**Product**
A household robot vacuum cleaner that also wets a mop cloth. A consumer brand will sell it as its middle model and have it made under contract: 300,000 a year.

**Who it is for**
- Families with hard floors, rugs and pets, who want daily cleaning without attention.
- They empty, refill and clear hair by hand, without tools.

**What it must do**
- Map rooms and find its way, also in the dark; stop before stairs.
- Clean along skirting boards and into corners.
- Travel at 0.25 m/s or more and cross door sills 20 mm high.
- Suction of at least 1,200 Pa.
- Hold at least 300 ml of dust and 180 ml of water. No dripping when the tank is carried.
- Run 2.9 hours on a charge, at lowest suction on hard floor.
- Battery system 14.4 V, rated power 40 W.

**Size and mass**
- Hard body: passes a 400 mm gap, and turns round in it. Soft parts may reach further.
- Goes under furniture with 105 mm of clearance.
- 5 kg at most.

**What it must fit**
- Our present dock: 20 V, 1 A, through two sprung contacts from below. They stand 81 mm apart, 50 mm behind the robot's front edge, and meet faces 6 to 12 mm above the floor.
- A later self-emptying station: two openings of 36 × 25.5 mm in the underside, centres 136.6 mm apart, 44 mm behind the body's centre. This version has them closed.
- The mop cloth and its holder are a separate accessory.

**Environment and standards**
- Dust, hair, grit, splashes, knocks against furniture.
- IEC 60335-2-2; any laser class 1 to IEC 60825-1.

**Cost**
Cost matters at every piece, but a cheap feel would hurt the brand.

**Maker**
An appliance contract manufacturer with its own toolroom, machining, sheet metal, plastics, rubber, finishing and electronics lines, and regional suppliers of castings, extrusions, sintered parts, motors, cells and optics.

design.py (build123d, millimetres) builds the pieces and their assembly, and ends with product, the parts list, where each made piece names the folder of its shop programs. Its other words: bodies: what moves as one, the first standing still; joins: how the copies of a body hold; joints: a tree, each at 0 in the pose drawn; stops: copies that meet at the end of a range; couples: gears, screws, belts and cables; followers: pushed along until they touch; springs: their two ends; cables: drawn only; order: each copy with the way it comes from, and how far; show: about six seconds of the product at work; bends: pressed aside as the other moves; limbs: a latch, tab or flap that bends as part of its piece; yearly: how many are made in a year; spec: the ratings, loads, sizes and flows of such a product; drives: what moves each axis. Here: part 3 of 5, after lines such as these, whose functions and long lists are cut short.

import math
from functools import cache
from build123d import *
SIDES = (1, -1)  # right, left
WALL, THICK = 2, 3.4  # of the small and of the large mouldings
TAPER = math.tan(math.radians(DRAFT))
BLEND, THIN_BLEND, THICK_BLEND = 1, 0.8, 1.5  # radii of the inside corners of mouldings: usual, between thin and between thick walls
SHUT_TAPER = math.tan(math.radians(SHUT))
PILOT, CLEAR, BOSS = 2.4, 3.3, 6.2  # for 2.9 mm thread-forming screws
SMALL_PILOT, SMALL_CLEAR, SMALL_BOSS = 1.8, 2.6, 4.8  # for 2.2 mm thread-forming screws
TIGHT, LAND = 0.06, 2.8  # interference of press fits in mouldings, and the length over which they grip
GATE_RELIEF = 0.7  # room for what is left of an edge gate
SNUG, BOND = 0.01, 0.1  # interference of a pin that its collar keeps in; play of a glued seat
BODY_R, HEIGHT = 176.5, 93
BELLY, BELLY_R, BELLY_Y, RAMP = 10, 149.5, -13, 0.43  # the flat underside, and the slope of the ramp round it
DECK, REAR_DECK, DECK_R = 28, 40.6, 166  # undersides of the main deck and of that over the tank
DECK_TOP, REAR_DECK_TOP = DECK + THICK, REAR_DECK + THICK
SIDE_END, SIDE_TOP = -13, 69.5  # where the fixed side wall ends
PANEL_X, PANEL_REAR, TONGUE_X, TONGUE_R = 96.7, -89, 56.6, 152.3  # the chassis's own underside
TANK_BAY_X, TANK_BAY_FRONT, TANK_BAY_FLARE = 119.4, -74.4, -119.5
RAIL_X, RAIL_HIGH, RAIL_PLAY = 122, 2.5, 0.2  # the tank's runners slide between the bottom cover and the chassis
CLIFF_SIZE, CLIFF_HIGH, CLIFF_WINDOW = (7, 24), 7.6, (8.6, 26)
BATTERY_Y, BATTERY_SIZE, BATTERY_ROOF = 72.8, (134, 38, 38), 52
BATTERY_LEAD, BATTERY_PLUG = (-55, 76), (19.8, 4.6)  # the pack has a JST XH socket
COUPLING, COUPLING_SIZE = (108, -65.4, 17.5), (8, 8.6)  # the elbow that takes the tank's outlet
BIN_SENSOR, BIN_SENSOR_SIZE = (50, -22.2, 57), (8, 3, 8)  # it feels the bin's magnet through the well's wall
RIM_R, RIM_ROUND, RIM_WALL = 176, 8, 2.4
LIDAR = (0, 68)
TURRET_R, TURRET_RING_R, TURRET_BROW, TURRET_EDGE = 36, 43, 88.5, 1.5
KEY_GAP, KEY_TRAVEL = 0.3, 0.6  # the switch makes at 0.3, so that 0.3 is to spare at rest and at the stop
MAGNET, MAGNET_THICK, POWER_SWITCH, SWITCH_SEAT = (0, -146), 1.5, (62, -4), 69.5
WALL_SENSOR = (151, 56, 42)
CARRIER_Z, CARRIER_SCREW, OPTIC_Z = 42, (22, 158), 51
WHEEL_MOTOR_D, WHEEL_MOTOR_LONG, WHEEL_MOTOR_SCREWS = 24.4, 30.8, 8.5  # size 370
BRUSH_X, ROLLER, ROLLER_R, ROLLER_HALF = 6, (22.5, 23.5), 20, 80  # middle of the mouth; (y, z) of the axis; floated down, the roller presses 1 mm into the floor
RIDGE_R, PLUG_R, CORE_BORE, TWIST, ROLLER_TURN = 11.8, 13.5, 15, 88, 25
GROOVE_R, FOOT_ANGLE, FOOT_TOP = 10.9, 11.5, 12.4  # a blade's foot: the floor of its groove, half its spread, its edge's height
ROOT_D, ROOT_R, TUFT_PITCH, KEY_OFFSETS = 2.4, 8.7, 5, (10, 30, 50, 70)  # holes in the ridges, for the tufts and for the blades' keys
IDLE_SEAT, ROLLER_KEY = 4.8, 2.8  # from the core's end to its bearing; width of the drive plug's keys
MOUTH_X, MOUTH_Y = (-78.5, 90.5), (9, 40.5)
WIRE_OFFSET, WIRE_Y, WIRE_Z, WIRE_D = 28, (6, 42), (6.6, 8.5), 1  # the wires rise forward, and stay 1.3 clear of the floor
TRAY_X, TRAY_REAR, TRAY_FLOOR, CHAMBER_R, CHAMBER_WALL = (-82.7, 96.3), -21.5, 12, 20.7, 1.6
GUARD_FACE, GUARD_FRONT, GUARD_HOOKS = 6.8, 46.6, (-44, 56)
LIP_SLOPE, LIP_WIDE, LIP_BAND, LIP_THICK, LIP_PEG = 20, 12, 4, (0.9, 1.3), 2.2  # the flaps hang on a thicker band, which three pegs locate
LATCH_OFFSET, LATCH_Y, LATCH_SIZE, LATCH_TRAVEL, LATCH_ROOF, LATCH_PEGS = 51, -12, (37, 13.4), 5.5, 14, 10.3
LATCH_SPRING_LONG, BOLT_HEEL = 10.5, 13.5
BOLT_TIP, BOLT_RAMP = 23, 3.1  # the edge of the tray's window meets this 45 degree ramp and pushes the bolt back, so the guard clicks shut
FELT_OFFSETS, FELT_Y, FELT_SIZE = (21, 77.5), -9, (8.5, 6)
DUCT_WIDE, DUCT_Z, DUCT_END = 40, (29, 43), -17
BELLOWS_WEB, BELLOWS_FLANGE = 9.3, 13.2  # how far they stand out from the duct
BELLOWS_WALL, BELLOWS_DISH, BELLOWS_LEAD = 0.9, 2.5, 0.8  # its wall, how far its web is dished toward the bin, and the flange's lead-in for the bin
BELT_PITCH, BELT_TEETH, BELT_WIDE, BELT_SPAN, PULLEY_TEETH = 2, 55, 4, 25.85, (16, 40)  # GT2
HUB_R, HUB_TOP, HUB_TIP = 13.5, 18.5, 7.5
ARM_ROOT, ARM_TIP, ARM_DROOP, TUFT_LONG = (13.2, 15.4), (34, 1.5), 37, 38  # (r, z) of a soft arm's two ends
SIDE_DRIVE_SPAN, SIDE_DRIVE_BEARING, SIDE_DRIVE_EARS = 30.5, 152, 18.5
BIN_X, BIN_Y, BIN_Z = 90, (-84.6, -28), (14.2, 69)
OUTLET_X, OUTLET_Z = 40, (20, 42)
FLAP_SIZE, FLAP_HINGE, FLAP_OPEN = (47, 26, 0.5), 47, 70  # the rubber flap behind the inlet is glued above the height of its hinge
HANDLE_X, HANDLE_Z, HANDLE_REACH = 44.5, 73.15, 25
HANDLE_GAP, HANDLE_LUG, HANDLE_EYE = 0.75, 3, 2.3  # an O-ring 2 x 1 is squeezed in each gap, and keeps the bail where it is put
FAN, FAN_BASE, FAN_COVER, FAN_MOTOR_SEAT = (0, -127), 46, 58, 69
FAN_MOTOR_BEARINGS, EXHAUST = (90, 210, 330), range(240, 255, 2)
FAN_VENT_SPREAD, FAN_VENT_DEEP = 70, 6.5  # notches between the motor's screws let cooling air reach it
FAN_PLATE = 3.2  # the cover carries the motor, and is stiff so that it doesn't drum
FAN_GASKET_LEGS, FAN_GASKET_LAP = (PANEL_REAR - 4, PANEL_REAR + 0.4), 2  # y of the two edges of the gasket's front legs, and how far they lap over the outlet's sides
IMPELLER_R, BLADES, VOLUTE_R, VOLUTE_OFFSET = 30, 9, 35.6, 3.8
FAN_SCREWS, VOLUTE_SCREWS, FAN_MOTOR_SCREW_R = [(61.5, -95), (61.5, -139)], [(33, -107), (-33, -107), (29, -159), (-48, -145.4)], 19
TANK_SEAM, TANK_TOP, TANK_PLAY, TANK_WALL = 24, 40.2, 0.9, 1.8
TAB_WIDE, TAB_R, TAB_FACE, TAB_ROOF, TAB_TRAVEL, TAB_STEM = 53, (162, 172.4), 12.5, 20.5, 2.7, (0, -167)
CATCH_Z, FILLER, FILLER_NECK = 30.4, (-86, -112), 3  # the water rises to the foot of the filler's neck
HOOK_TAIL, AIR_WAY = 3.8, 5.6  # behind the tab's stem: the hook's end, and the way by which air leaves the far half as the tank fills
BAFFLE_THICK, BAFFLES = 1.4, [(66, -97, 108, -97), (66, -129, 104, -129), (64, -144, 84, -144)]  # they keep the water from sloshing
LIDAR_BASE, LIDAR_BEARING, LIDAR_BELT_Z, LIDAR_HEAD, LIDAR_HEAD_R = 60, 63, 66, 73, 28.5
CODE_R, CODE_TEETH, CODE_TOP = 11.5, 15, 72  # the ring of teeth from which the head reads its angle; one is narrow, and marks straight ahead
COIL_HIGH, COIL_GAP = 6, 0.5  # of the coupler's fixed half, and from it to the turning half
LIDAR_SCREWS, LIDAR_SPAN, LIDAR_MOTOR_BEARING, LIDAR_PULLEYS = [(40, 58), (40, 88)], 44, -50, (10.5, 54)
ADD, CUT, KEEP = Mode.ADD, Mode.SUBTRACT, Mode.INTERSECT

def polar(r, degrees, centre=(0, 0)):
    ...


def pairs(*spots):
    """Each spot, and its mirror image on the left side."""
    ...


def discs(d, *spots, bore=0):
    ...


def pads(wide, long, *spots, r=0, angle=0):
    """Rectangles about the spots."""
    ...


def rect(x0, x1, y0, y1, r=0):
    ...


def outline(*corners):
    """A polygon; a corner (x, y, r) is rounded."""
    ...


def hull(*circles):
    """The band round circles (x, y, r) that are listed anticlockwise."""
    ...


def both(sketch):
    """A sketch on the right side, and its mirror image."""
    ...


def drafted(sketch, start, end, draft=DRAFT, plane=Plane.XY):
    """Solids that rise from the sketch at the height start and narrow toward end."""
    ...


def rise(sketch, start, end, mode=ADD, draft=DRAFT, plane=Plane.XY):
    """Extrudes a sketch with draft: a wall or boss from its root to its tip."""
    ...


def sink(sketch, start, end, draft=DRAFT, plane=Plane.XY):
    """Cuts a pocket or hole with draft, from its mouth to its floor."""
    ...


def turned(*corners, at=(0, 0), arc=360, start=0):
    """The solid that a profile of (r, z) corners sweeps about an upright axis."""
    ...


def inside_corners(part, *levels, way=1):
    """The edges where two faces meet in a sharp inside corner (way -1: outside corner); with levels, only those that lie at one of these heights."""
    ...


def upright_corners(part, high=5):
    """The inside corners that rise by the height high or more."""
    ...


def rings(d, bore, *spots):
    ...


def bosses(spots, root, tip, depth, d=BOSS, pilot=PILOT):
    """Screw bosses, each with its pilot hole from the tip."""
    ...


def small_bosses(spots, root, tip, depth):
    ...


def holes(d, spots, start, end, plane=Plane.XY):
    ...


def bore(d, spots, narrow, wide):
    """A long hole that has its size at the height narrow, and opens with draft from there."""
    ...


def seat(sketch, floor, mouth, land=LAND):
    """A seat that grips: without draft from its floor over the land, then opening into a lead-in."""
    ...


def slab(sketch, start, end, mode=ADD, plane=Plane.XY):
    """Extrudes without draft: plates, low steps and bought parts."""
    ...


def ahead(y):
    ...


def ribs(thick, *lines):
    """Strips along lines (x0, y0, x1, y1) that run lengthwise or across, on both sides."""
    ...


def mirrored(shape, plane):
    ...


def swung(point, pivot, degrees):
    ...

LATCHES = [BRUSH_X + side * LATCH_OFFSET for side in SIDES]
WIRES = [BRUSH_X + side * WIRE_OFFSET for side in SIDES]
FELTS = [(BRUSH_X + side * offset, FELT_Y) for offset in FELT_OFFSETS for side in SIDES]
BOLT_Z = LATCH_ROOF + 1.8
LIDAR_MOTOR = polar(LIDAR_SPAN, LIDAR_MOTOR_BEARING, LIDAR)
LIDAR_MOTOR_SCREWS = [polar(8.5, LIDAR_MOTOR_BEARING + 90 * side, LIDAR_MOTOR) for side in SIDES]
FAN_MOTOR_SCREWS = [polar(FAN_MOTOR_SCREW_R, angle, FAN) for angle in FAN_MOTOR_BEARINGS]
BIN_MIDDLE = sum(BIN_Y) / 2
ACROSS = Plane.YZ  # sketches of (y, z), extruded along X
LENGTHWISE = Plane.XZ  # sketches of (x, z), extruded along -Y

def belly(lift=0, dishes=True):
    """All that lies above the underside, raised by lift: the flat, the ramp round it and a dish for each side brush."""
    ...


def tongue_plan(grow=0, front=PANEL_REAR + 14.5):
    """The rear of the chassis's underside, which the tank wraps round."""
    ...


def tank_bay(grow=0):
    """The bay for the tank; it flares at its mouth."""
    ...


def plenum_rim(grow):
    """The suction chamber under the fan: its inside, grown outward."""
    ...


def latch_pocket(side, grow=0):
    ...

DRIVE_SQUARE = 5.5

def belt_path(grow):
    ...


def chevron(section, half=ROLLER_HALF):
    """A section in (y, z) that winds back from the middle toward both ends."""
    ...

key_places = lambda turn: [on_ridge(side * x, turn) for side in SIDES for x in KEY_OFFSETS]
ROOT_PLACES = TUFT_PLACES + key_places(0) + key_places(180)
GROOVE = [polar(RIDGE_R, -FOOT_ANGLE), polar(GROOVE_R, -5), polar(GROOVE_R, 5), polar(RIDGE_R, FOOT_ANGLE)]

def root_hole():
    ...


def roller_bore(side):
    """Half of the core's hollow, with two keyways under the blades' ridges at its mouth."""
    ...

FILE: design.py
@cache
def core_moulding():
    half = [polar(RIDGE_R, -15), *GROOVE, polar(RIDGE_R, 15), polar(9.5, 36), polar(9.5, 54), polar(RIDGE_R, 90 - FOOT_ANGLE), polar(RIDGE_R, 90 + FOOT_ANGLE), polar(9.5, 126), polar(9.5, 144)]
    with BuildPart() as core:
        add(chevron(outline(*half, *[(-y, -z) for y, z in half])))
        add([roller_bore(side) for side in SIDES], mode=CUT)
    return core.part


def make_roller_core():
    with BuildPart() as core:
        add(core_moulding())
        add([place * root_hole() for place in ROOT_PLACES], mode=CUT)
    return core.part


def blade_strip(sole):
    """A blade on a wide foot with the corners sole, notched where it passes the guard's wires."""
    upper = [(FOOT_TOP, GROOVE[-1][1]), (FOOT_TOP + 0.7, 0.9), (ROLLER_R, 0.45)]
    with BuildPart() as strip:
        add(chevron(Rot(0, 0, TWIST / 2) * outline(*sole, *upper, *[(y, -z) for y, z in upper[::-1]])))
        for side in SIDES:
            slab(rings(60, 2 * FOOT_TOP + 2), side * (WIRE_OFFSET - 2), side * (WIRE_OFFSET + 2), CUT, ACROSS)
    return strip.part


def make_roller_blade():
    """Moulded onto the core: its foot fills the groove, and its keys, which point four ways, lock it there."""
    with BuildPart() as blade:
        add(blade_strip(GROOVE))
        add([place * (root_hole() & Solid.make_cylinder(ROOT_D, RIDGE_R)) for place in key_places(TWIST / 2)])
    return blade.part


def roller_end(side):
    """The disc, the spigot and the two lugs that both plugs share; z points out of the roller."""
    add(turned((0, 3), (7, 3), (PLUG_R, 1.8, 1), (PLUG_R, 0), (CORE_BORE / 2 + TIGHT / 2, 0), (CORE_BORE / 2 - 0.03, -7), (CORE_BORE / 2 - 0.5, -8), (5.8, -8), (5.7, 0.5), (0, 0.5)))
    valley = side * (ROLLER_TURN - TWIST + 136)
    slab(pads(2, 2, polar(10.6, valley), polar(-10.6, valley), r=0.5, angle=valley), -2.2, 0)


def make_drive_plug():
    with BuildPart() as plug:
        roller_end(-1)
        rise(discs(12), 0.5, -4.5)
        rise(pads(CORE_BORE + 2.4, ROLLER_KEY, angle=-ROLLER_TURN), 0, -4.5)
        sink(pads(DRIVE_SQUARE + 1.8, DRIVE_SQUARE + 1.8), 3, -2.4, 10)  # flared, so that the roller tips out for cleaning
    return plug.part


def make_idle_plug():
    with BuildPart() as plug:
        roller_end(1)
        for ridge in range(ROLLER_TURN - TWIST, 270, 90):  # a pocket over each ridge of the core, one of which has the gate
            sink(pads(4.4, 4.4, polar(10, ridge), r=1, angle=ridge), 0, GATE_RELIEF)
        fillet(inside_corners(plug.part, GATE_RELIEF), 0.6)
        fillet(inside_corners(plug.part, 0.5), THIN_BLEND)
        rise(discs(7), 0.5, -8)
        add(turned((0, 3), (2.45, 3), (2.4, IDLE_SEAT - 0.3), (2.1, IDLE_SEAT), (0, IDLE_SEAT)))  # it touches the inner ring only
        seat(discs(3 - TIGHT), IDLE_SEAT - 11, IDLE_SEAT, 6)
    return plug.part


def make_idle_cap():
    """Drawn in (y, z) about the roller's axis; the guard keeps it in the tray."""
    with BuildPart() as cap:
        rise(rect(-5.9, 5.9, TRAY_FLOOR - ROLLER[1], 6, 1), 0, 3.6)
        holes(7 - TIGHT, [(0, 0)], 0, 3)
        holes(5.4, [(0, 0)], 3, 3.6)
    return cap.part


LIP_ROOT, HOOK_CATCH, WIRE_SLOT = (GUARD_FRONT - 1.4, 10.4), ROLLER[1] + WALL + 0.1, WIRE_D + 0.3
LIP_PEG_OFFSETS = [2 * k * WIRE_OFFSET for k in (-1, 0, 1)]

@cache
def guard_skin():
    lip = polar(-5.2, LIP_SLOPE, LIP_ROOT)
    section = outline((TRAY_REAR - 1, TRAY_FLOOR), (TRAY_REAR - 1, 11.6), (-15.5, GUARD_FACE), (1, GUARD_FACE), (MOUTH_Y[0], GUARD_FACE - 0.9), (36, GUARD_FACE + 0.8), lip,
                      polar(3, LIP_SLOPE, LIP_ROOT), (polar(3, LIP_SLOPE, LIP_ROOT)[0], TRAY_FLOOR))
    return drafted(section, TRAY_X[0] - 1, TRAY_X[1] + 1, 0, ACROSS)[0]


def hook_width(x, top, rear):
    """A hook of the guard narrows toward its catch, where it is 10 wide; this is that width, up to the height top and forward from rear."""
    half = lambda z: 5 + (HOOK_CATCH - z) * SHUT_TAPER
    return drafted(outline(*[(x + side * half(z), z) for side, z in ((-1, TRAY_FLOOR), (1, TRAY_FLOOR), (1, top), (-1, top))]), -rear, -BODY_R, 0, LENGTHWISE)[0]


def make_brush_guard():
    left, right = TRAY_X
    with BuildPart() as guard:
        rise(rect(left + 0.2, right, TRAY_REAR, GUARD_FRONT, 1), TRAY_FLOOR, 4)
        add(guard_skin(), mode=KEEP)
        with BuildPart(mode=CUT):
            slab(pads(0.6, 80, (MOUTH_X[0] - 0.9, 12), (MOUTH_X[1] + 1.3, 12)), 4, TRAY_FLOOR - 1.4)
            add(Pos(0, 0, 0.4) * guard_skin(), mode=CUT)
        peg = swung((LIP_ROOT[0] - LIP_PEG, LIP_ROOT[1] - LIP_THICK[1] / 2), LIP_ROOT, LIP_SLOPE)
        slab(discs(1.6, *[(BRUSH_X + x, peg[0]) for x in LIP_PEG_OFFSETS]), peg[1] - 0.7, TRAY_FLOOR)
        sink(rect(left + 2, right - 1.8, -15, 2.5, 1), TRAY_FLOOR, GUARD_FACE + 1.8)
        fillet(inside_corners(guard.part, GUARD_FACE + 1.8), THIN_BLEND)
        sink(rect(*MOUTH_X, *MOUTH_Y, 1), TRAY_FLOOR, 4)
        with BuildPart(mode=CUT):
            slab(discs(2 * CHAMBER_R, ROLLER), *MOUTH_X, plane=ACROSS)
            rise(rect(*MOUTH_X, -10, 60), TRAY_FLOOR, 0, KEEP)
        for side, x in zip(SIDES, LATCHES):
            rise(latch_pocket(side, 1.6), GUARD_FACE + 4.4, BOLT_Z - 0.2)
            slab(latch_pocket(side, 1.6) & ahead(-16), GUARD_FACE + 1, GUARD_FACE + 4.4)
            sink(latch_pocket(side), GUARD_FACE - 0.1, LATCH_ROOF)
            sink(pads(15, 6, (x, TRAY_REAR + 0.5)), GUARD_FACE - 0.1, 10.6)  # room for a finger
            for peg in SIDES:
                slab(hull((x + peg * LATCH_PEGS, LATCH_Y, 2.6), (x + peg * LATCH_PEGS - side * LATCH_TRAVEL, LATCH_Y, 2.6)), LATCH_ROOF, BOLT_Z, CUT)
            heel = x - side * (BOLT_HEEL + LATCH_SPRING_LONG)
            rise(rect(heel - side * 1.4, heel + side * 3, LATCH_Y - 3.2, LATCH_Y + 3.2) - rect(heel, heel + side * 4, LATCH_Y - 1.9, LATCH_Y + 1.9), BOLT_Z - 0.2, BOLT_Z + 3.4)
        slab(pads(FELT_SIZE[0] + 0.4, FELT_SIZE[1] + 0.4, *FELTS, r=1), GUARD_FACE - 0.1, GUARD_FACE + 0.5, CUT)
        holes(WIRE_D + 0.06, [(x, y) for x in WIRES for y in WIRE_Y], 4, TRAY_FLOOR)
        for y, z, inward in zip(WIRE_Y, WIRE_Z, SIDES):  # grooves for the wires' bends
            slab(pads(WIRE_SLOT, 4.4, *[(x, y + inward * 1.5) for x in WIRES]), 4, z + WIRE_SLOT, CUT)
        for x in GUARD_HOOKS:  # snap hooks at the front edge
            catch = HOOK_CATCH
            with BuildPart():
                slab(outline((GUARD_FRONT - 1.4, TRAY_FLOOR), (GUARD_FRONT, TRAY_FLOOR), (GUARD_FRONT + 0.15, catch), (GUARD_FRONT + 0.9, catch), (GUARD_FRONT + 0.9, catch + 0.5),
                             (GUARD_FRONT - 0.2, catch + 2.6), (GUARD_FRONT - 1, catch + 2.6)), x - 10, x + 10, plane=ACROSS)
                add(hook_width(x, catch + 3, GUARD_FRONT - 2), mode=KEEP)
    return guard.part


def make_guard_lip():
    """Six rubber flaps on a band; it is drawn flat, hanging from z = 0."""
    half, (flap, band) = (MOUTH_X[1] - MOUTH_X[0]) / 2 - 0.5, LIP_THICK
    with BuildPart() as lip:
        slab(rect(-half, half, -LIP_WIDE, 0, 0.5), -flap, 0)
        slab(rect(-half, half, -LIP_BAND, 0, 0.5), -band, 0)
        slab(pads(1.2, 2 * (LIP_WIDE - LIP_BAND), *[(x, -LIP_WIDE) for x in LIP_PEG_OFFSETS], r=0.5), -band, 0, CUT)
        slab(pads(1.6, 2 * (LIP_WIDE - 2.4), *pairs((WIRE_OFFSET, -LIP_WIDE)), r=0.7), -band, 0, CUT)
        holes(2.1, [(x, -LIP_PEG) for x in LIP_PEG_OFFSETS], -band, 0)
    return lip.part


WIRE_TOP, WIRE_BEND = (10.8, TRAY_FLOOR - 0.1), 1  # where its two legs end


def make_guard_wire():
    (rear, front), (low, high) = WIRE_Y, WIRE_Z
    with BuildPart() as wire:
        with BuildLine(ACROSS):
            FilletPolyline((rear, WIRE_TOP[0]), (rear, low), (front, high), (front, WIRE_TOP[1]), radius=WIRE_BEND)
        with BuildSketch(Plane((0, rear, WIRE_TOP[0]))):
            Circle(WIRE_D / 2)
        sweep()
    return wire.part


def make_felt_pad():
    with BuildPart() as pad:
        slab(pads(*FELT_SIZE, r=1), 0, 1.5)
    return pad.part


@cache
def make_right_guard_latch():
    wide, deep = LATCH_SIZE
    with BuildPart() as slider:
        rise(pads(wide - 0.16, deep - 0.4, r=2.6), LATCH_ROOF - 0.2, GUARD_FACE)
        sink(both(rect(8.6, wide / 2 - 1.5, -deep / 2 + 1.5, deep / 2 - 1.5, 1)), LATCH_ROOF - 0.2, GUARD_FACE + 1.8)
        small_bosses(pairs((LATCH_PEGS, 0)), GUARD_FACE + 1.8, BOLT_Z, 6.5)
        with BuildPart(mode=CUT):  # finger scoop, open to the rear
            rise(rect(-7, 7, -deep, deep / 2 - 1.8, 2.5), GUARD_FACE, LATCH_ROOF)
            slab(discs(18, (0, GUARD_FACE - 3.7)), -deep, deep, KEEP, LENGTHWISE)
        slab(outline((-15, 0), (-11, -2.2), (-11, 2.2)), GUARD_FACE, GUARD_FACE + 0.25, CUT)  # an arrow shows the way to open
    return slider.part


def make_left_guard_latch():
    return mirrored(make_right_guard_latch(), Plane.YZ)


def make_latch_bolt():
    """Drawn about its middle plane, tongue toward +x."""
    with BuildPart() as bolt:
        crest = BOLT_TIP - BOLT_RAMP
        tongue = [(BOLT_TIP, -1.8), (BOLT_TIP, 1.8 - BOLT_RAMP), (crest, 1.8), (crest - 1, 1.8), (crest - 2.2, 0.6)]
        slab(outline((-BOLT_HEEL, -1.8), *tongue, (-12.6, 0.6), (-12.6, 1.8), (-BOLT_HEEL, 1.8)), -3.5, 3.5, plane=LENGTHWISE)
        slab(discs(2.5), -BOLT_HEEL - 2, -BOLT_HEEL, plane=ACROSS)
        holes(SMALL_CLEAR, pairs((LATCH_PEGS, 0)), -2, 2)
        holes(4.5, pairs((LATCH_PEGS, 0)), 0.3, 0.6)
    return bolt.part


def make_bellows():
    """From the duct's mouth to the bin, in 50 to 60 Shore A; z points to the rear. Its flange is squeezed all round between the bin and the well's wall or the shell's tongue.
    Its web is dished toward the bin and flattens as the tray floats, so it bends without stretching."""
    high, neck, front, back, face = DUCT_Z[1] - DUCT_Z[0], 2, 5.5, 9.7, 11.6
    frame = lambda grow: pads(DUCT_WIDE + 2 * grow, high + 2 * grow, r=3 + grow)
    rim = BELLOWS_WEB - BELLOWS_WALL
    lean = math.atan2(rim - neck, BELLOWS_DISH)
    inside = front + BELLOWS_WALL / math.sin(lean)
    with BuildPart() as bellows:
        slab(frame(BELLOWS_WEB), front, back)
        slab(frame(BELLOWS_FLANGE), back, face)
        slab(frame(rim), inside, face, CUT)
        chamfer(bellows.edges().group_by(Axis.Z)[-1], BELLOWS_LEAD)
        rise(frame(rim), inside, inside + BELLOWS_DISH, draft=math.degrees(lean))
        sink(frame(rim), front, front + BELLOWS_DISH, math.degrees(lean))
        slab(frame(neck), 0, front + BELLOWS_DISH)
        for grow, start in ((0, 0), (neck - BELLOWS_WALL, 1.5)):
            slab(frame(grow), start, face, CUT)
    return bellows.part


# ---------------------------------------------------------------- side brushes, drawn about their axis
def hub_dome(grow=0):
    return turned((0, HUB_TIP - grow), (6 + grow / 2, HUB_TIP - grow, 3), (HUB_R + grow, 13 - grow / 2, 6), (HUB_R + grow, HUB_TOP), (0, HUB_TOP))


def make_side_brush_hub():
    with BuildPart() as hub:
        add(hub_dome())
        add(turned((5.2, HUB_TIP + 1.9), (5.8, HUB_TIP + 1.9), (HUB_R - 1.9, 14, 4), (HUB_R - 1.7, HUB_TOP), (5, HUB_TOP)), mode=CUT)
        seat(pads(5.5 - TIGHT, 5.5 - TIGHT), HUB_TIP + 2.5, HUB_TOP, 4.5)  # pushes onto the gearmotor's square
    return hub.part


def arm_edge(offset):
    """The upper (+) or lower (-) edge of a soft arm in (r, z), from its knee to its tip."""
    knee = polar(-12, -ARM_DROOP, ARM_TIP)
    return [(*polar(offset * 1.02, 90 - ARM_DROOP * 0.7, knee), 16 + offset), polar(offset, 90 - ARM_DROOP, ARM_TIP)]


def tuft_places():
    return [Rot(0, 0, 120 * k) * Pos(ARM_TIP[0], 0, ARM_TIP[1]) * Rot(0, 90 + ARM_DROOP, 0) for k in range(3)]


def tuft_root():
    return drafted(pads(2, 2.6), -6, 0, 0)[0]


def make_side_brush_arms():
    arm = drafted(outline((5, ARM_ROOT[1]), ARM_ROOT, *arm_edge(2), *arm_edge(-2)[::-1], (12, 10.3, 4), (6, HUB_TIP - 0.6), (5, HUB_TIP - 0.6)), -2.2, 2.2, 0, LENGTHWISE)[0]
    with BuildPart() as arms:
        add(hub_dome(0.9))
        slab(rings(13, 9), 0, HUB_TOP, KEEP)
        add([Rot(0, 0, 120 * k) * arm for k in range(3)])
        add(hub_dome(), mode=CUT)
        add([place * tuft_root() for place in tuft_places()], mode=CUT)
    return arms.part


# ---------------------------------------------------------------- dust bin
def bin_plan(inset=0):
    return rect(-BIN_X + inset, BIN_X - inset, BIN_Y[0] + inset, BIN_Y[1] - inset, 6 - inset)


def bin_inlet():
    return drafted(pads(DUCT_WIDE + 2, DUCT_Z[1] - DUCT_Z[0] + 2, (BRUSH_X, sum(DUCT_Z) / 2), r=3), -BIN_Y[1] - 1, -BIN_Y[1] + BIN_WALL + 1, plane=LENGTHWISE)


def bin_outlet():
    spots = [(k * OUTLET_X / 2, sum(OUTLET_Z) / 2) for k in (-1.5, -0.5, 0.5, 1.5)]
    return drafted(pads(OUTLET_X / 2 - 2, OUTLET_Z[1] - OUTLET_Z[0] - 1, *spots, r=2), -BIN_Y[0] + 1, -BIN_Y[0] - BIN_WALL - 0.9, plane=LENGTHWISE)


BIN_WALL, FILTER_SIZE, SPONGE, SCREEN_DEEP, FOAM = 2.4, (100, 10, 48), 3, 2.5, 4
BIN_FLOOR = BIN_Z[0] + BIN_WALL
# The filter leans with the bin's wall, so that its gasket is squeezed by 30% all round.
FILTER_Y, FILTER_LEAN = BIN_Y[0] + BIN_WALL + (BIN_Z[1] - BIN_FLOOR) * TAPER + 0.7 * FOAM, FILTER_SIZE[2] * TAPER
SCREEN_FACE = FILTER_Y + FILTER_SIZE[1] + SPONGE + SCREEN_DEEP
BIN_CATCH, BIN_CATCH_WIDE, BIN_CATCH_HIGH = 57, 10, 0.8  # height of the ledges that the cover's straps snap over


def bin_front(z):
    """The y of the bin's front face, which has draft."""
    return BIN_Y[1] - (BIN_Z[1] - z) * TAPER


MAGNET_FLOOR = bin_front(BIN_SENSOR[2]) - MAGNET_THICK + 0.5


def magnet_pocket():
    return drafted(discs(6 + BOND, (BIN_SENSOR[0], BIN_SENSOR[2])), -BIN_Y[1] - 1, -MAGNET_FLOOR, 0, LENGTHWISE)


def catch_width(foot):
    """The bin's catches widen upward from the height foot, so that the core can reach their ramps; this is that width, right across."""
    half = lambda z: BIN_CATCH_WIDE / 2 + (z - BIN_CATCH - 2) * SHUT_TAPER
    return drafted(outline(*[(BIN_MIDDLE + side * half(z), z) for side, z in ((-1, foot), (1, foot), (1, BIN_Z[1]), (-1, BIN_Z[1]))]), -2 * BIN_X, 2 * BIN_X, 0, ACROSS)[0]


def make_dust_bin():
    x, y, wall = FILTER_SIZE[0] / 2 + 0.2, SCREEN_FACE + 0.1, BIN_Y[0] + BIN_WALL - 0.6
    with BuildPart() as tub:
        rise(bin_plan(), BIN_Z[1], BIN_Z[0])
        sink(bin_plan(BIN_WALL), BIN_Z[1], BIN_FLOOR)
        rise(both(outline((x, wall), (x + 2.6, wall), (x + 2.6, y + 2.6), (x - 3, y + 2.6), (x - 3, y), (x, y))), BIN_FLOOR, BIN_FLOOR + 40)  # rails for filter and screen
        fillet(inside_corners(tub.part), BLEND)
        catch = outline((BIN_X - 1, BIN_CATCH), (BIN_X + 1, BIN_CATCH), (BIN_X + 1, BIN_CATCH + BIN_CATCH_HIGH), (BIN_X, BIN_CATCH + 5), (BIN_X, BIN_Z[1]), (BIN_X - 1, BIN_Z[1]))
        with BuildPart():
            slab(both(catch), -BIN_MIDDLE - BIN_CATCH_WIDE, -BIN_MIDDLE + BIN_CATCH_WIDE, plane=LENGTHWISE)
            add(catch_width(BIN_CATCH), mode=KEEP)
        add([*bin_inlet(), *bin_outlet(), *magnet_pocket()], mode=CUT)
    return tub.part


def flap_plan():
    """About its hinge. The air lifts it; when the fan stops it falls back on the inlet, and keeps the dirt in."""
    wide, high, thick = FLAP_SIZE
    return rect(-wide / 2, wide / 2, 5 - high, 5, 2)


def make_inlet_flap():
    with BuildPart() as flap:
        slab(flap_plan(), 0, FLAP_SIZE[2])
    return flap.part


def sponge_plan():
    return pads(FILTER_SIZE[0], FILTER_SIZE[2], r=1)


def make_sponge_filter():
    """Open-cell foam that keeps grit off the pleats."""
    with BuildPart() as sponge:
        slab(sponge_plan(), 0, SPONGE)
    return sponge.part


def make_filter_screen():
    """A grating that keeps fluff off the filter; it is drawn lying flat."""
    wide, deep, high = FILTER_SIZE
    with BuildPart() as screen:
        slab(pads(wide, high, r=THICK_BLEND), 0, SCREEN_DEEP)
        fillet(screen.edges().group_by(Axis.Z)[-1], BLEND)  # it clears the blends of the bin's rails
        slab(pads(3.4, 19.5, *[(5.6 * (k - 7.5), side * 11) for k in range(16) for side in SIDES]), 0, SCREEN_DEEP, CUT)
    return screen.part


def filter_gasket_plan():
    wide, deep, high = FILTER_SIZE
    return pads(wide, high, r=1) - pads(wide - 10, high - 10, r=1)


def make_filter_gasket():
    with BuildPart() as gasket:
        slab(filter_gasket_plan(), 0, FOAM)
    return gasket.part


def strap_window(side):
    return drafted(pads(BIN_CATCH_WIDE + 0.6, 5.6, (BIN_MIDDLE, BIN_CATCH + 2.7)), side * (BIN_X - 0.5), side * (BIN_X + 3), 0, ACROSS)[0]


def make_bin_cover():
    top, straps = BIN_Z[1] + WALL, rect(BIN_X + 0.1, BIN_X + 1.8, BIN_MIDDLE - 9, BIN_MIDDLE + 9)
    with BuildPart() as cover:
        slab(bin_plan() + rect(-BIN_X - 1.8, BIN_X + 1.8, BIN_MIDDLE - 9, BIN_MIDDLE + 9), BIN_Z[1], top)
        slab(bin_plan(BIN_WALL + 0.2) - bin_plan(BIN_WALL + 1.8), BIN_Z[1] - 2.8, BIN_Z[1])
        rise(pads(FILTER_SIZE[0] - 10, 1.6, (0, FILTER_Y + 5), (0, SCREEN_FACE - FILTER_LEAN - 1.8)), BIN_Z[1], BIN_FLOOR + FILTER_SIZE[2] + 0.3)  # they keep filter and screen down
        rise(pads(8, 1.8, *pairs((38, SCREEN_FACE - FILTER_LEAN + 0.95))), BIN_Z[1], BIN_FLOOR + FILTER_SIZE[2] - 2.5)  # and these press their top onto the gasket
        rise(both(straps), BIN_Z[1], BIN_CATCH - 3.1)
        add([strap_window(side) for side in SIDES], mode=CUT)
        rise(pads(HANDLE_LUG, 7, *pairs((HANDLE_X + HANDLE_GAP + HANDLE_LUG / 2, BIN_MIDDLE)), r=1), top, HANDLE_Z + 2.4)
        for side in SIDES:
            holes(HANDLE_EYE, [(BIN_MIDDLE, HANDLE_Z)], side * HANDLE_X, side * (HANDLE_X + 8), ACROSS)
    return cover.part


def make_bin_handle():
    """A bail, drawn about its pins."""
    x = HANDLE_X
    with BuildPart() as handle:
        slab(outline((x, 0), (x, HANDLE_REACH, 9), (-x, HANDLE_REACH, 9), (-x, 0), (-x + 5, 0), (-x + 5, HANDLE_REACH - 4, 5), (x - 5, HANDLE_REACH - 4, 5), (x - 5, 0)), -2.1, 2.1)
        for side in SIDES:
            slab(discs(4.2), side * x, side * (x - 5), plane=ACROSS)
        holes(2 - TIGHT / 2, [(0, 0)], -x, x, ACROSS)
    return handle.part


def bin_gasket_plan():
    high = OUTLET_Z[1] - OUTLET_Z[0]
    return pads(2 * OUTLET_X + 11, high + 10.5, r=3) - pads(2 * OUTLET_X, high, r=2)


def make_bin_gasket():
    with BuildPart() as gasket:
        slab(bin_gasket_plan(), 0, FOAM)
    return gasket.part


# ---------------------------------------------------------------- fan
def fan_gasket_plan():
    """Its two front legs stand out from under the fan's plate, and press edge-on against the wall of the bin's well; between them the bin's gasket seals on the plate."""
    inner, outer = FAN_GASKET_LEGS
    ring = (plenum_rim(3.6) - ahead(outer)) - (plenum_rim(0.5) - ahead(inner))
    return ring - rect(FAN_GASKET_LAP - OUTLET_X, OUTLET_X - FAN_GASKET_LAP, inner - 1, outer + 1)


def make_fan_gasket():
    with BuildPart() as gasket:
        slab(fan_gasket_plan(), 0, 1)
    return gasket.part


def volute_plan(grow=0):
    """The scroll round the impeller, and the exhaust duct that leaves it for the slots in the rear wall."""
    centre, r = (FAN[0], FAN[1] - VOLUTE_OFFSET), VOLUTE_R + grow
    return discs(2 * r, centre) + rect(-100 - grow, FAN[0], centre[1] - r, centre[1] - VOLUTE_R + 18 + grow)


def make_fan_housing():
    floor = FAN_BASE + WALL
    with BuildPart() as housing:
        plate = (plenum_rim(4) - ahead(PANEL_REAR - 0.6)) + volute_plan(3) + discs(7, *VOLUTE_SCREWS) + rect(-OUTLET_X + 0.2, OUTLET_X - 0.2, PANEL_REAR - 2, PANEL_REAR + 1.8)
        slab(plate + both(rect(50, 65, FAN_SCREWS[0][1] - 3.5, FAN_SCREWS[0][1] + 3.5, 3) + rect(45, 65, FAN_SCREWS[1][1] - 3.5, FAN_SCREWS[1][1] + 3.5, 3)), FAN_BASE, floor)
        rise(volute_plan(1.8), floor, FAN_COVER)
        sink(volute_plan(), FAN_COVER, floor)
        fillet(inside_corners(housing.part, floor), BLEND)
        rise(discs(2 * (BODY_R - THICK)), FAN_BASE, FAN_COVER, KEEP)
        sink(rect(-70, -42, -180, FAN[1] - VOLUTE_OFFSET - VOLUTE_R + 2), FAN_COVER, floor)  # the rear wall ends before it thins out
        small_bosses(VOLUTE_SCREWS, floor, FAN_COVER, 9)
        add(turned((0, FAN_BASE), (14.5, FAN_BASE), (13, floor - 0.5), (13, floor), (0, floor), at=FAN), mode=CUT)
        holes(SMALL_CLEAR, pairs(*FAN_SCREWS), FAN_BASE, floor)
    return housing.part


def make_fan_cover():
    top, floor = FAN_COVER + FAN_PLATE, FAN_COVER + WALL - 0.4
    with BuildPart() as cover:
        rise((volute_plan(1.8) & discs(2 * (BODY_R - THICK))) + discs(7, *VOLUTE_SCREWS), FAN_COVER, top)
        rise(discs(35.4, FAN) + discs(5.4, *FAN_MOTOR_SCREWS), top, FAN_MOTOR_SEAT)
        sink(discs(31, FAN), FAN_MOTOR_SEAT, floor)
        fillet(inside_corners(cover.part, top, floor), BLEND)
        for angle in FAN_MOTOR_BEARINGS:
            sink(outline(FAN, *[polar(25, angle + 180 + side * FAN_VENT_SPREAD / 2, FAN) for side in SIDES]), FAN_MOTOR_SEAT, FAN_MOTOR_SEAT - FAN_VENT_DEEP)
        sink(discs(SMALL_PILOT, *FAN_MOTOR_SCREWS), FAN_MOTOR_SEAT, top, draft=0.5)
        holes(9, [FAN], FAN_COVER, top)
        holes(SMALL_CLEAR, VOLUTE_SCREWS, FAN_COVER, top)
        holes(4.7, VOLUTE_SCREWS, FAN_COVER + WALL, top)
    return cover.part


def make_impeller():
    back, tips = FAN_COVER - 2.1, FAN_BASE + WALL + 0.7
    with BuildSketch() as blade:  # curved backward
        with BuildLine() as camber:
            ThreePointArc(polar(12, 0), polar(20.5, 28), polar(IMPELLER_R - 0.8, 50))
        SlotArc(camber.edge(), 1.3)
    with BuildPart() as impeller:
        slab(discs(2 * (IMPELLER_R + BLEND)), back, back + 1.4)
        add(turned((0, back), (4.5, back), (3, back - 4), (0, back - 4)))
        add([Rot(0, 0, 360 * k / BLADES) * solid for solid in drafted(blade.sketch, back, tips) for k in range(BLADES)])
        fillet(inside_corners(impeller.part), THIN_BLEND)
        slab(discs(2 * IMPELLER_R), tips, back + 1.4, KEEP)
        holes(3 - TIGHT / 2, [(0, 0)], back - 4, back + 1.4)
    return impeller.part


# ---------------------------------------------------------------- water tank
def tank_plan(inset=0):
    return (tank_bay(-0.8 - inset) & discs(2 * (BODY_R - 0.1 - inset))) - tongue_plan(TANK_PLAY + inset, TANK_BAY_FRONT)


def tab_plan(grow=0):
    with BuildSketch() as plan:
        add(rings(2 * (TAB_R[1] + grow), 2 * (TAB_R[0] - grow)) & rect(-TAB_WIDE / 2 - grow, TAB_WIDE / 2 + grow, -250, 0))
        fillet([v for v in plan.vertices() if abs(v.X) > TAB_WIDE / 4], 1.4 + grow)
    return plan.sketch


def tank_spigot():
    """The outlet to the pump; its cone finds the elbow's funnel."""
    long = COUPLING[1] - TANK_BAY_FRONT
    return Pos(COUPLING[0], TANK_BAY_FRONT - 1.5, COUPLING[2]) * Rot(-90, 0, 0) * turned((0, 0), (2.5, 0), (2.5, long - 1.2), (2, long), (0, long))


def make_tank_base():
    with BuildPart() as water:
        rise(tank_plan(TANK_WALL), TANK_SEAM, BELLY)
        floor = BELLY + TANK_WALL + 0.2
        add(turned((0, floor), (BELLY_R, floor, 10), (BELLY_R + 50, floor + 50 * RAMP), (0, floor + 50 * RAMP), at=(0, BELLY_Y), start=90), mode=KEEP)
        rise(ribs(BAFFLE_THICK, *BAFFLES), BELLY, TAB_ROOF + WALL, CUT)
        fillet([edge for edge in inside_corners(water.part, way=-1) if edge.center().Z < TAB_ROOF], BLEND)
        rise(tab_plan(2.4), BELLY, TAB_ROOF + WALL, CUT)
    with BuildPart() as base:
        rise(tank_plan(), TANK_SEAM, BELLY)
        add(belly(0, False), mode=KEEP)
        add(water.part, mode=CUT)
        slab(tank_plan(TANK_WALL / 2), TAB_ROOF + WALL, TANK_SEAM, CUT)  # step for the weld
        sink(tab_plan(0.5), BELLY, TAB_ROOF)
        holes(8.2, [TAB_STEM], TAB_ROOF, TAB_ROOF + WALL)
        add(tank_spigot())
        holes(2.4, [(COUPLING[0], COUPLING[2])], -TANK_BAY_FRONT + 4.5, -COUPLING[1], LENGTHWISE)
    return base.part


def filler_recess(grow=0):
    """The plug lies flush in it, with room for a nail beyond its tab."""
    return hull((*FILLER, 10 + grow), (FILLER[0] - 15, FILLER[1], 4.5 + grow))


def make_tank_top():
    notch = lambda grow, rear: rect(-5.3 - grow, 5.3 + grow, rear, -TONGUE_R + 2)
    step, shelf = TAB_ROOF + WALL, CATCH_Z - 0.4
    with BuildPart() as air:
        rise(tank_plan(TANK_WALL), step, TANK_TOP - TANK_WALL)
        rise(notch(WALL, -BODY_R), TANK_TOP, shelf - WALL, CUT)
        rise(discs(11.6, TAB_STEM), shelf - WALL, step, CUT)  # chimney for the tab's stem
        slab(filler_recess(2), TANK_TOP - FILLER_NECK, TANK_TOP, CUT)
        rise(ribs(BAFFLE_THICK, *BAFFLES), TANK_TOP, step + 0.2, CUT)
    with BuildPart() as top:
        rise(tank_plan(), TANK_SEAM, TANK_TOP)
        slab(tank_plan(TANK_WALL / 2 + 0.05), step, TANK_SEAM)
        with BuildPart():  # runners, pointed at the front
            nose, root = TANK_BAY_FRONT - 3, TANK_BAY_X - 1.5
            slab(both(outline((root, nose), (RAIL_X - 1.5, nose), (RAIL_X, nose - 4), (RAIL_X, TANK_BAY_FLARE - 4.5), (root, TANK_BAY_FLARE - 4.5))), TANK_SEAM, TANK_SEAM + RAIL_HIGH)
            slab(outline((nose + 1, TANK_SEAM + 1), (nose + 1, TANK_TOP), (nose - 5, TANK_SEAM + RAIL_HIGH + 0.1)), -BODY_R, BODY_R, CUT, ACROSS)
        add(air.part, mode=CUT)
        for side in SIDES:
            fillet([edge for edge in inside_corners(top.part, TANK_TOP - TANK_WALL) + upright_corners(top.part, 9) if side * edge.center().X > 0], BLEND)
        sink(notch(0, TAB_STEM[1] - HOOK_TAIL - 0.5), TANK_TOP, shelf)
        fillet(inside_corners(top.part, shelf) + upright_corners(top.part, 9), THIN_BLEND)
        sink(tank_plan(TANK_WALL) & rect(-9, 9, -BODY_R, TAB_STEM[1] - AIR_WAY), step, TANK_TOP - TANK_WALL)  # air way behind the hook's notch
        sink(discs(8.2, TAB_STEM), step, shelf - WALL)
        holes(6.2, [TAB_STEM], shelf - WALL, CATCH_Z)
        slab(filler_recess(), TANK_TOP - WALL, TANK_TOP, CUT)
        holes(12, [FILLER], TANK_TOP - FILLER_NECK, TANK_TOP)
    return top.part


def make_tank_tab():
    with BuildPart() as tab:
        slab(tab_plan(), TAB_FACE, TAB_FACE + WALL)
        slab(rings(2 * BODY_R, 2 * TAB_R[1] - 2), TAB_FACE, TAB_FACE + 0.7, CUT)  # a step along its rear edge
        rise(tab_plan() - tab_plan(-1.1), TAB_FACE + WALL, TAB_ROOF - TAB_TRAVEL)
        bosses([TAB_STEM], TAB_FACE + WALL, CATCH_Z + 1, 15, 5.9, SMALL_PILOT)
    return tab.part


def make_tank_hook():
    """Screwed on the tab's stem; pressing the tab lifts it out of the chassis's catch."""
    foot, under, y = CATCH_Z - 0.4, CATCH_Z + 2.5, TAB_STEM[1]
    with BuildPart() as hook:
        slab(rect(-4.8, 4.8, y - HOOK_TAIL, -TONGUE_R - 1.8, 1), under, under + WALL)
        slab(rect(-4.8, 4.8, y - HOOK_TAIL, y + 4.6, 1), foot, under)
        slab(outline((-TONGUE_R - 5, under), (-TONGUE_R - 4.95, CATCH_Z + 0.3), (-TONGUE_R - 4.4, CATCH_Z + 0.3), (-TONGUE_R - 1.8, under)), -2.3, 2.3, plane=ACROSS)
        holes(5.8, [TAB_STEM], foot, CATCH_Z + 1)
        holes(SMALL_CLEAR, [TAB_STEM], foot, under + WALL)
        holes(4.7, [TAB_STEM], under + 0.4, under + WALL)
    return hook.part


def make_filler_plug():
    with BuildPart() as plug:
        slab(hull((0, 0, 9.6), (-11, 0, 3.5)), 0, 1.8)
        add(turned((4.4, 0), (6.25, 0), (6.25, -4), (5.5, -5), (4.4, -5)))
        holes(0.6, [(0, 0)], 0, 1.8)  # vent: air comes in as the pump draws; water needs a head of 45 mm to pass it
    return plug.part


# ---------------------------------------------------------------- lidar
COIL_TOP = LIDAR_BEARING + 0.5 + COIL_HIGH
COIL_PINS = [(5, 0), (-5, 0), (0, 5), (0, -5)]  # two for power, two for data


def make_lidar_base():
    top = LIDAR_BASE + WALL
    with BuildPart() as base:
        slab(rect(-45, 45, 52, 94, 5) + hull((*LIDAR, 26), (*LIDAR_MOTOR, 14)), LIDAR_BASE, top)
        rise(discs(28.2, LIDAR), top, LIDAR_BEARING, draft=5)
        fillet(inside_corners(base.part, top), THIN_BLEND)
        slab(discs(25 - BOND, LIDAR), LIDAR_BEARING, LIDAR_BEARING + LAND)  # seat of the ball bearing 6805
        rise(discs(25 - BOND, LIDAR), LIDAR_BEARING + LAND, COIL_TOP)
        bore(21 + BOND, [LIDAR], COIL_TOP - COIL_HIGH, COIL_TOP)
        sink(discs(19.6, LIDAR), LIDAR_BASE, COIL_TOP - COIL_HIGH)
        for k in range(CODE_TEETH):
            bearing = 90 + 360 * k / CODE_TEETH
            rise(pads(1.3, 2.6 if k else 1.3, polar(CODE_R, bearing, LIDAR), angle=bearing), COIL_TOP, CODE_TOP, draft=1.5)
        holes(6.1, [LIDAR_MOTOR], LIDAR_BASE, top)
        holes(2.2, LIDAR_MOTOR_SCREWS, LIDAR_BASE, top)
        holes(SMALL_CLEAR, pairs(*LIDAR_SCREWS), LIDAR_BASE, top)
    return base.part


def groove(d, rim):
    """The vee in which the 1.5 mm round belt lies at the diameter d."""
    r = d / 2
    return [(rim, LIDAR_BELT_Z - 1.2), (r - 0.75, LIDAR_BELT_Z - 0.6), (r - 0.75, LIDAR_BELT_Z + 0.6), (rim, LIDAR_BELT_Z + 1.2)]


RANGER_SIZE, RANGER_SCREWS = (30, 26, 13.5), [(0, 22), (0, -22)]


def make_lidar_rotor():
    foot, shoulder, rim = LIDAR_BEARING - 0.4, LIDAR_BEARING + 7, LIDAR_PULLEYS[1] / 2 + 1
    with BuildPart() as rotor:
        add(turned((16.9, LIDAR_HEAD), (16.8, shoulder), (18.5 + BOND / 2, shoulder), (18.5 + BOND / 2, shoulder - LAND), (18.7, LIDAR_BEARING), (20.3, LIDAR_BEARING), (20.5, shoulder), (24.6, shoulder), (24.8, foot),
                   (rim, foot), *groove(LIDAR_PULLEYS[1], rim), (rim - 0.3, LIDAR_HEAD)))
        slab(rings(52.2 - 2 * BOND, 49.6), LIDAR_HEAD, LIDAR_HEAD + 2.5)  # it locates the cap
        rise(discs(5.6, (0, 22.5), (0, -22.5)), shoulder, 66)
        sink(discs(SMALL_PILOT, *RANGER_SCREWS), LIDAR_HEAD, 67, draft=0.5)
    return rotor.part


@cache
def head_skin():
    return turned((0, LIDAR_HEAD), (LIDAR_HEAD_R - 0.6, LIDAR_HEAD), (LIDAR_HEAD_R - 0.9, 89.5, 1.5), (0, 89.5))


def head_room():
    return turned((0, LIDAR_HEAD), (26.4, LIDAR_HEAD), (26.1, LIDAR_HEAD + 0.6), (26.1, LIDAR_HEAD + 2.5), (25.9, 88, THIN_BLEND), (0, 88))


def head_window():
    return drafted(pads(24, 9, (0, 83), r=3), 29, 20, plane=ACROSS)


def make_lidar_cap():
    with BuildPart() as cap:
        add(head_skin())
        add(head_room(), mode=CUT)
        add(head_window(), mode=CUT)
    return cap.part


def make_lidar_pulley():
    rim = LIDAR_PULLEYS[0] / 2 + 0.9
    with BuildPart() as wheel:
        add(turned((1 - TIGHT / 4, 62.6), (2.6, 62.6), (2.6, LIDAR_BELT_Z - 2), (rim, LIDAR_BELT_Z - 2), *groove(LIDAR_PULLEYS[0], rim), (rim, LIDAR_BELT_Z + 2), (1 - TIGHT / 4, LIDAR_BELT_Z + 2)))
    return wheel.part


# ---------------------------------------------------------------- bought parts, drawn to their outer sizes
def screw(d, long, head, high, point=0.8):
    """A pan-head screw with a cross recess."""
    with BuildPart() as part:
        add(turned((0, high), (0.33 * head, high), (head / 2, 0.5 * high), (head / 2, 0), (d / 2, 0), (d / 2, -long + point * d), (d / 2 - point * d / 2, -long), (0, -long)))
        for angle in (0, 90):
            add(Rot(0, 0, angle) * drafted(outline((-0.28 * head, high), (-0.2, 0.25 * high), (0.2, 0.25 * high), (0.28 * head, high)), -0.06 * head, 0.06 * head, 0, LENGTHWISE)[0], mode=CUT)
    return part.part


def tube(outer, bore, long):
    with BuildPart() as part:
        slab(discs(outer, bore=bore), 0, long)
    return part.part


def pin(d, long):
    """A dowel pin or a disc magnet, chamfered at both ends."""
    r, edge = d / 2, min(d, long) / 10
    with BuildPart() as part:
        add(turned((0, 0), (r - edge, 0), (r, edge), (r, long - edge), (r - edge, long), (0, long)))
    return part.part


def make_grooved_pin():
    """ISO 8746, 2 x 8: a ridge stands up on both sides of each of its three grooves."""
    with BuildPart() as part:
        ridges = discs(0.28, *[polar(0.935, 120 * k + 17 * side) for k in range(3) for side in SIDES])
        slab(discs(2) + ridges - [pads(0.4, 0.4, polar(1, 120 * k), angle=120 * k + 45) for k in range(3)], -7.4, 0)
        add(turned((0, -8), (0.76, -8), (0.98, -7.4), (0, -7.4)))
        add(turned((0, 0), (1.75, 0), (1.2, 1.2, 1.4), (0, 1.2)))
    return part.part

def o_ring(bore, cord):
    with BuildPart() as ring:
        Torus((bore + cord) / 2, cord / 2)
    return ring.part


def e_clip(groove, outside):
    with BuildPart() as clip:
        slab(rings(outside, groove) - outline((0.28 * groove, -0.42 * groove), (outside / 2 + 0.1, -0.6 * groove), (outside / 2 + 0.1, 0.6 * groove), (0.28 * groove, 0.42 * groove)), 0, 0.6)
    return clip.part


def can_motor(d, long, boss, shaft, screws, thread):
    """A brushed motor: its face lies on z = 0, its can at -z, its screws along y."""
    with BuildPart() as motor:
        add(turned((0, boss[1]), (boss[0] / 2, boss[1]), (boss[0] / 2, 0), (d / 2, 0, 0.9), (d / 2, -long + 2.5), (d / 2 - 0.5, -long + 2.5), (d / 2 - 0.5, -long), (0, -long)))
        holes(shaft + 0.04, [(0, 0)], boss[1], -long + 1)
        holes(thread, [(0, side * screws) for side in SIDES], 0, -3)
        slab(pads(2.4, 0.4, (0, 0.33 * d), (0, -0.33 * d)), -long, -long - 2.5)
    return motor.part


def motor_shaft(d, inside, out):
    with BuildPart() as shaft:
        add(turned((0, -inside), (d / 2, -inside), (d / 2, out - 0.2), (d / 2 - 0.2, out), (0, out)))
    return shaft.part


def make_wheel_motor():
    with BuildPart() as motor:
        add(can_motor(WHEEL_MOTOR_D, WHEEL_MOTOR_LONG, (6.5, 1.5), 2, WHEEL_MOTOR_SCREWS, 2.5))
        slab(discs(WHEEL_MOTOR_D - 0.4) + rect(0, 17, -6.5, 6.5), -WHEEL_MOTOR_LONG - 0.5, -WHEEL_MOTOR_LONG - 1.7)  # Hall board
        slab(rect(12, 17, -6, 6), -WHEEL_MOTOR_LONG - 1.7, -WHEEL_MOTOR_LONG - 5.5)  # its socket
        holes(2.04, [(0, 0)], 0, -WHEEL_MOTOR_LONG - 2)
    return motor.part


def make_wheel_motor_shaft():
    with BuildPart() as shaft:
        add(motor_shaft(2, WHEEL_MOTOR_LONG + 5.5, 7))
        slab(discs(14), -WHEEL_MOTOR_LONG - 2.7, -WHEEL_MOTOR_LONG - 5)  # the encoder's magnet disc
    return shaft.part


def make_drop_switch():
    with BuildPart() as switch:
        slab(rect(-6.4, 6.4, -1.5, 5), 0, 5.8)
        slab(rect(-2.3, -0.7, 5, 5.6), 1.3, 4.5)
        slab(pads(1.2, 3.5, (-5.08, -3.25), (0, -3.25), (5.08, -3.25)), 2.65, 3.15)
        holes(2, pairs((3.25, 0)), 0, 5.8)
    return switch.part


def make_drop_lever():
    """The switch's lever, pressed in as the arm holds it at full drop."""
    with BuildPart() as lever:
        slab(rect(-5.6, -5.2, 5, 6) + rect(-5.6, 4.4, 5.7, 6) + (rings(2.8, 2.2, (5.4, 5.8)) & ahead(5.7)), 1.3, 4.5)
    return lever.part


def make_side_gearmotor():
    """About its output; the motor stands toward +x."""
    ears = [(SIDE_DRIVE_SPAN, side * SIDE_DRIVE_EARS) for side in SIDES]
    with BuildPart() as drive:
        slab(hull((0, 0, HUB_R + 2.3), (SIDE_DRIVE_SPAN, 0, 14)), 20.4, DECK)
        slab(rings(2 * HUB_R + 4.6, 2 * HUB_R + 1.6), 16.6, 20.4)
        slab(hull((*ears[0], 3.6), (*ears[1], 3.6)), DECK - WALL, DECK)
        slab(discs(24.4, (SIDE_DRIVE_SPAN, 0)), DECK, DECK + 21)
        slab(pads(2.4, 0.4, (SIDE_DRIVE_SPAN, 8), (SIDE_DRIVE_SPAN, -8)), DECK + 21, DECK + 23.5)
        holes(CLEAR, ears, 20.4, DECK)
        holes(8.1, [(0, 0)], 20.4, DECK - 1.5)
    return drive.part


def make_side_output():
    with BuildPart() as output:
        slab(discs(8), HUB_TOP, DECK - 1.6)
        slab(pads(5.5, 5.5), HUB_TIP + 3, HUB_TOP)
        slab(pads(1.4, 6), HUB_TIP + 3, HUB_TOP, CUT)  # its two jaws spring 0.4 wider than they are drawn
    return output.part


def make_tuft():
    with BuildPart() as tuft:
        add(tuft_root())
        for k in range(7):
            for layer in SIDES:
                root, tip = Vector(0.5 * layer, 0.37 * (k - 3), 0), Vector(1.3 * layer + 0.4 * (k % 2), 1.5 * (k - 3) + 0.35 * layer, TUFT_LONG)
                add(Solid.extrude(pads(0.9, 0.34).face().moved(Pos(root)), tip - root))
    return tuft.part


def make_roller_tuft():
    """About the roller's axis: bristles that are folded round a staple and driven into a hole; they are drawn as one cone."""
    r = (ROOT_D + TIGHT) / 2
    with BuildPart() as tuft:
        add(turned((0, ROOT_R - 0.6), (r, ROOT_R), (r, RIDGE_R), (TUFT_PITCH / 2 - 0.05, ROLLER_R - 0.1), (0, ROLLER_R - 0.1)))
    return tuft.part


def make_timing_belt():
    with BuildPart() as belt:  # drawn without its teeth
        slab(belt_path(0.4) - belt_path(-0.254), -BELT_WIDE / 2, BELT_WIDE / 2)
    return belt.part


def make_round_belt():
    path = hull((0, 0, LIDAR_PULLEYS[1] / 2), (LIDAR_SPAN, 0, LIDAR_PULLEYS[0] / 2)).face().outer_wire()
    with BuildPart() as belt:
        with BuildSketch(Plane(path @ 0, z_dir=path % 0)):
            Circle(0.75)
        sweep(path=path)
    return belt.part


def make_fan_motor():
    with BuildPart() as motor:
        slab(hull(*[(*polar(FAN_MOTOR_SCREW_R, angle), 4) for angle in FAN_MOTOR_BEARINGS]) + discs(36), FAN_MOTOR_SEAT, FAN_MOTOR_SEAT + 1.6)  # plate with the driver
        slab(discs(23), FAN_COVER + 4, FAN_MOTOR_SEAT)
        holes(3.04, [(0, 0)], FAN_COVER, FAN_MOTOR_SEAT)
        holes(SMALL_CLEAR, [polar(FAN_MOTOR_SCREW_R, angle) for angle in FAN_MOTOR_BEARINGS], FAN_MOTOR_SEAT, FAN_MOTOR_SEAT + 2)
    return motor.part


def make_fan_rotor():
    with BuildPart() as rotor:
        add(turned((0, FAN_COVER - 6), (1.5, FAN_COVER - 6), (1.5, FAN_COVER + 2.4), (14, FAN_COVER + 2.4), (14, FAN_MOTOR_SEAT - 1), (11.9, FAN_MOTOR_SEAT - 1), (11.9, FAN_COVER + 3.5),
                   (1.5, FAN_COVER + 3.5), (1.5, FAN_MOTOR_SEAT - 0.2), (0, FAN_MOTOR_SEAT - 0.2)))
    return rotor.part


def make_ranger():
    """The lidar's turning part: laser, receiver and their board, with a light fork under it that straddles the code ring."""
    long, wide, high = RANGER_SIZE
    with BuildPart() as ranger:
        slab(discs(49) & pads(long + 10, 60), 0, 1.2)
        slab(pads(long, wide), 1.2, high)
        slab(discs(7, (5.5, 10), (-5.5, 10)), long / 2, long / 2 + 6, plane=ACROSS)
        slab(pads(1.2, 3, (CODE_R - 1.7, 0), (CODE_R + 1.7, 0)), COIL_TOP + 1 - LIDAR_HEAD, 0)
        holes(SMALL_CLEAR, RANGER_SCREWS, 0, 1.2)
        holes(0.9, COIL_PINS, 0, 2.5)
    return ranger.part


def make_head_coil():
    """The coupler's turning half; it is soldered under the ranger's board."""
    with BuildPart() as half:
        slab(rings(17, 5), COIL_TOP + COIL_GAP - LIDAR_HEAD, 0)
        slab(discs(0.8, *COIL_PINS), 0, 2)
    return half.part


def block(long, wide, high, r=0):
    with BuildPart() as part:
        slab(pads(long, wide, r=r), 0, high)
    return part.part


def make_battery():
    long, deep, high = BATTERY_SIZE
    with BuildPart() as pack:  # eight 18650 cells, two by two and two long
        slab(pads(deep, high, (0, high / 2), r=9), -long / 2, long / 2, plane=ACROSS)
        slab(pads(BATTERY_PLUG[0] - TIGHT, BATTERY_PLUG[1] - TIGHT, (BATTERY_LEAD[0], BATTERY_LEAD[1] - BATTERY_Y)), high - 3, high, CUT)
    return pack.part


def make_filter():
    wide, deep, high = FILTER_SIZE
    with BuildPart() as cassette:
        slab(pads(wide, high, (0, high / 2), r=1), -deep / 2, deep / 2, plane=LENGTHWISE)
        slab(outline(*[(2 * k, deep / 2 - (deep - 2) * (k % 2 == 0) - 0.1) for k in range(-23, 24)], (46, deep), (-46, deep)), 3, high - 3, CUT)
    return cassette.part


def make_cliff_sensor():
    deep, long = CLIFF_SIZE
    with BuildPart() as sensor:
        slab(pads(deep, long), 1, CLIFF_HIGH)
        slab(pads(deep - 1.2, long / 2 - 2.4, (0, long / 4), (0, -long / 4), r=1), 0, 1)
    return sensor.part


def make_light_gate():
    with BuildPart() as gate:
        slab(pads(11, 6.5), 0, 11)
        slab(pads(4.4, 7), 1.2, 11, CUT)
    return gate.part


def make_camera():
    with BuildPart() as camera:
        slab(pads(14, 10), 0, 14)
        slab(discs(8, (0, OPTIC_Z - CARRIER_Z - WALL + 0.5)), -5, -8, plane=LENGTHWISE)
    return camera.part


def make_wall_sensor():
    with BuildPart() as sensor:
        slab(pads(10, 14), 0, 16)
        slab(discs(4, *pairs((3, WALL_SENSOR[2] - DECK_TOP))), 5, 6.5, plane=ACROSS)
    return sensor.part


def make_speaker():
    with BuildPart() as speaker:
        add(turned((0, 1.6), (12, 0.6), (12, 0), (14, 0), (14, 1.2), (11, 3.2), (6.75, 3.2), (6.75, 5), (0, 5)))
    return speaker.part


def make_pump():
    with BuildPart() as pump:
        slab(pads(16, 12), 0, 14)
        slab(discs(12, (0, 9.5)) & pads(10, 20, (0, 9.5)), -8, -23, plane=ACROSS)
        slab(discs(3, (3, 9), (-3, 9)), 8, 13, plane=ACROSS)
    return pump.part


def make_coupling():
    (wide, long), z, mouth = COUPLING_SIZE, COUPLING[2], COUPLING[1] - TANK_BAY_FRONT - 0.1
    with BuildPart() as elbow:
        slab(pads(wide, long), z - 4, DECK)
        slab(discs(wide, (0, z)), 0, mouth, plane=LENGTHWISE)
        slab(discs(5 + 2 * TIGHT), DECK, DECK_TOP)
        rise(discs(6.4), DECK_TOP, DECK_TOP + 1.8, draft=40)  # this barb keeps it in the deck
        slab(discs(3), DECK_TOP, DECK_TOP + 6)
        holes(4.6, [(0, z)], 1, mouth, LENGTHWISE)  # the spigot squeezes this wall by an eighth
        sink(discs(6.4, (0, z)), mouth, mouth - 1.6, 30, LENGTHWISE)
        holes(2, [(0, z)], -1, 1, LENGTHWISE)
        holes(1.8, [(0, 0)], z, DECK_TOP + 6)
    return elbow.part


def make_tank_valve():
    """About the outlet's axis, its stem toward +y: it draws from the tank's floor, and is shut until the pump sucks."""
    foot = BELLY + TANK_WALL + 0.9 - COUPLING[2]
    with BuildPart() as valve:
        slab(rect(-2.5, 2.5, -5, 0, 1), foot, 2.5)
        slab(discs(2.6), -5, 1, plane=LENGTHWISE)
        holes(1.2, [(0, 0)], -5, 2.5, LENGTHWISE)
        holes(1.6, [(0, -2.5)], foot, 0.8)
    return valve.part


def make_key_switch():
    with BuildPart() as switch:
        slab(pads(6, 6), 0, 3.5)
        holes(3.56, [(0, 0)], 2.5 - KEY_TRAVEL, 3.5)
    return switch.part


def make_power_switch():
    with BuildPart() as switch:
        slab(pads(15, 10.5, r=1), 0, 1.5)
        slab(pads(13.2, 8.2), -10.5, 0)
        slab(outline((-5.4, 1.5), (5.4, 1.5), (5.4, 3.9), (0, 1.9), (-5.4, 1.9)), -3.2, 3.2, plane=LENGTHWISE)
        slab(both(outline((6.5, -1.9), (7.3, -1.9), (6.5, -6.8))), -1.9, 1.9, plane=LENGTHWISE)
        slab(pads(0.8, 2.8, (0, 0), (5, 0)), -16.5, -10.5)
    return switch.part


# ---------------------------------------------------------------- assembly
RUN, FALL = LIDAR[1] - TURRET_R + TURRET_EDGE + RIM_R - RIM_ROUND, HEIGHT - TURRET_EDGE - SIDE_TOP
TILT = math.atan2(FALL, RUN) - math.asin((RIM_ROUND - TURRET_EDGE) / math.hypot(RUN, FALL))
POSE = Pos(0, 0, (RIM_R - RIM_ROUND) * math.sin(TILT) + SIDE_TOP * math.cos(TILT) + RIM_ROUND) * Rot(math.degrees(TILT), 0, 0) * Rot(0, 180, 0)
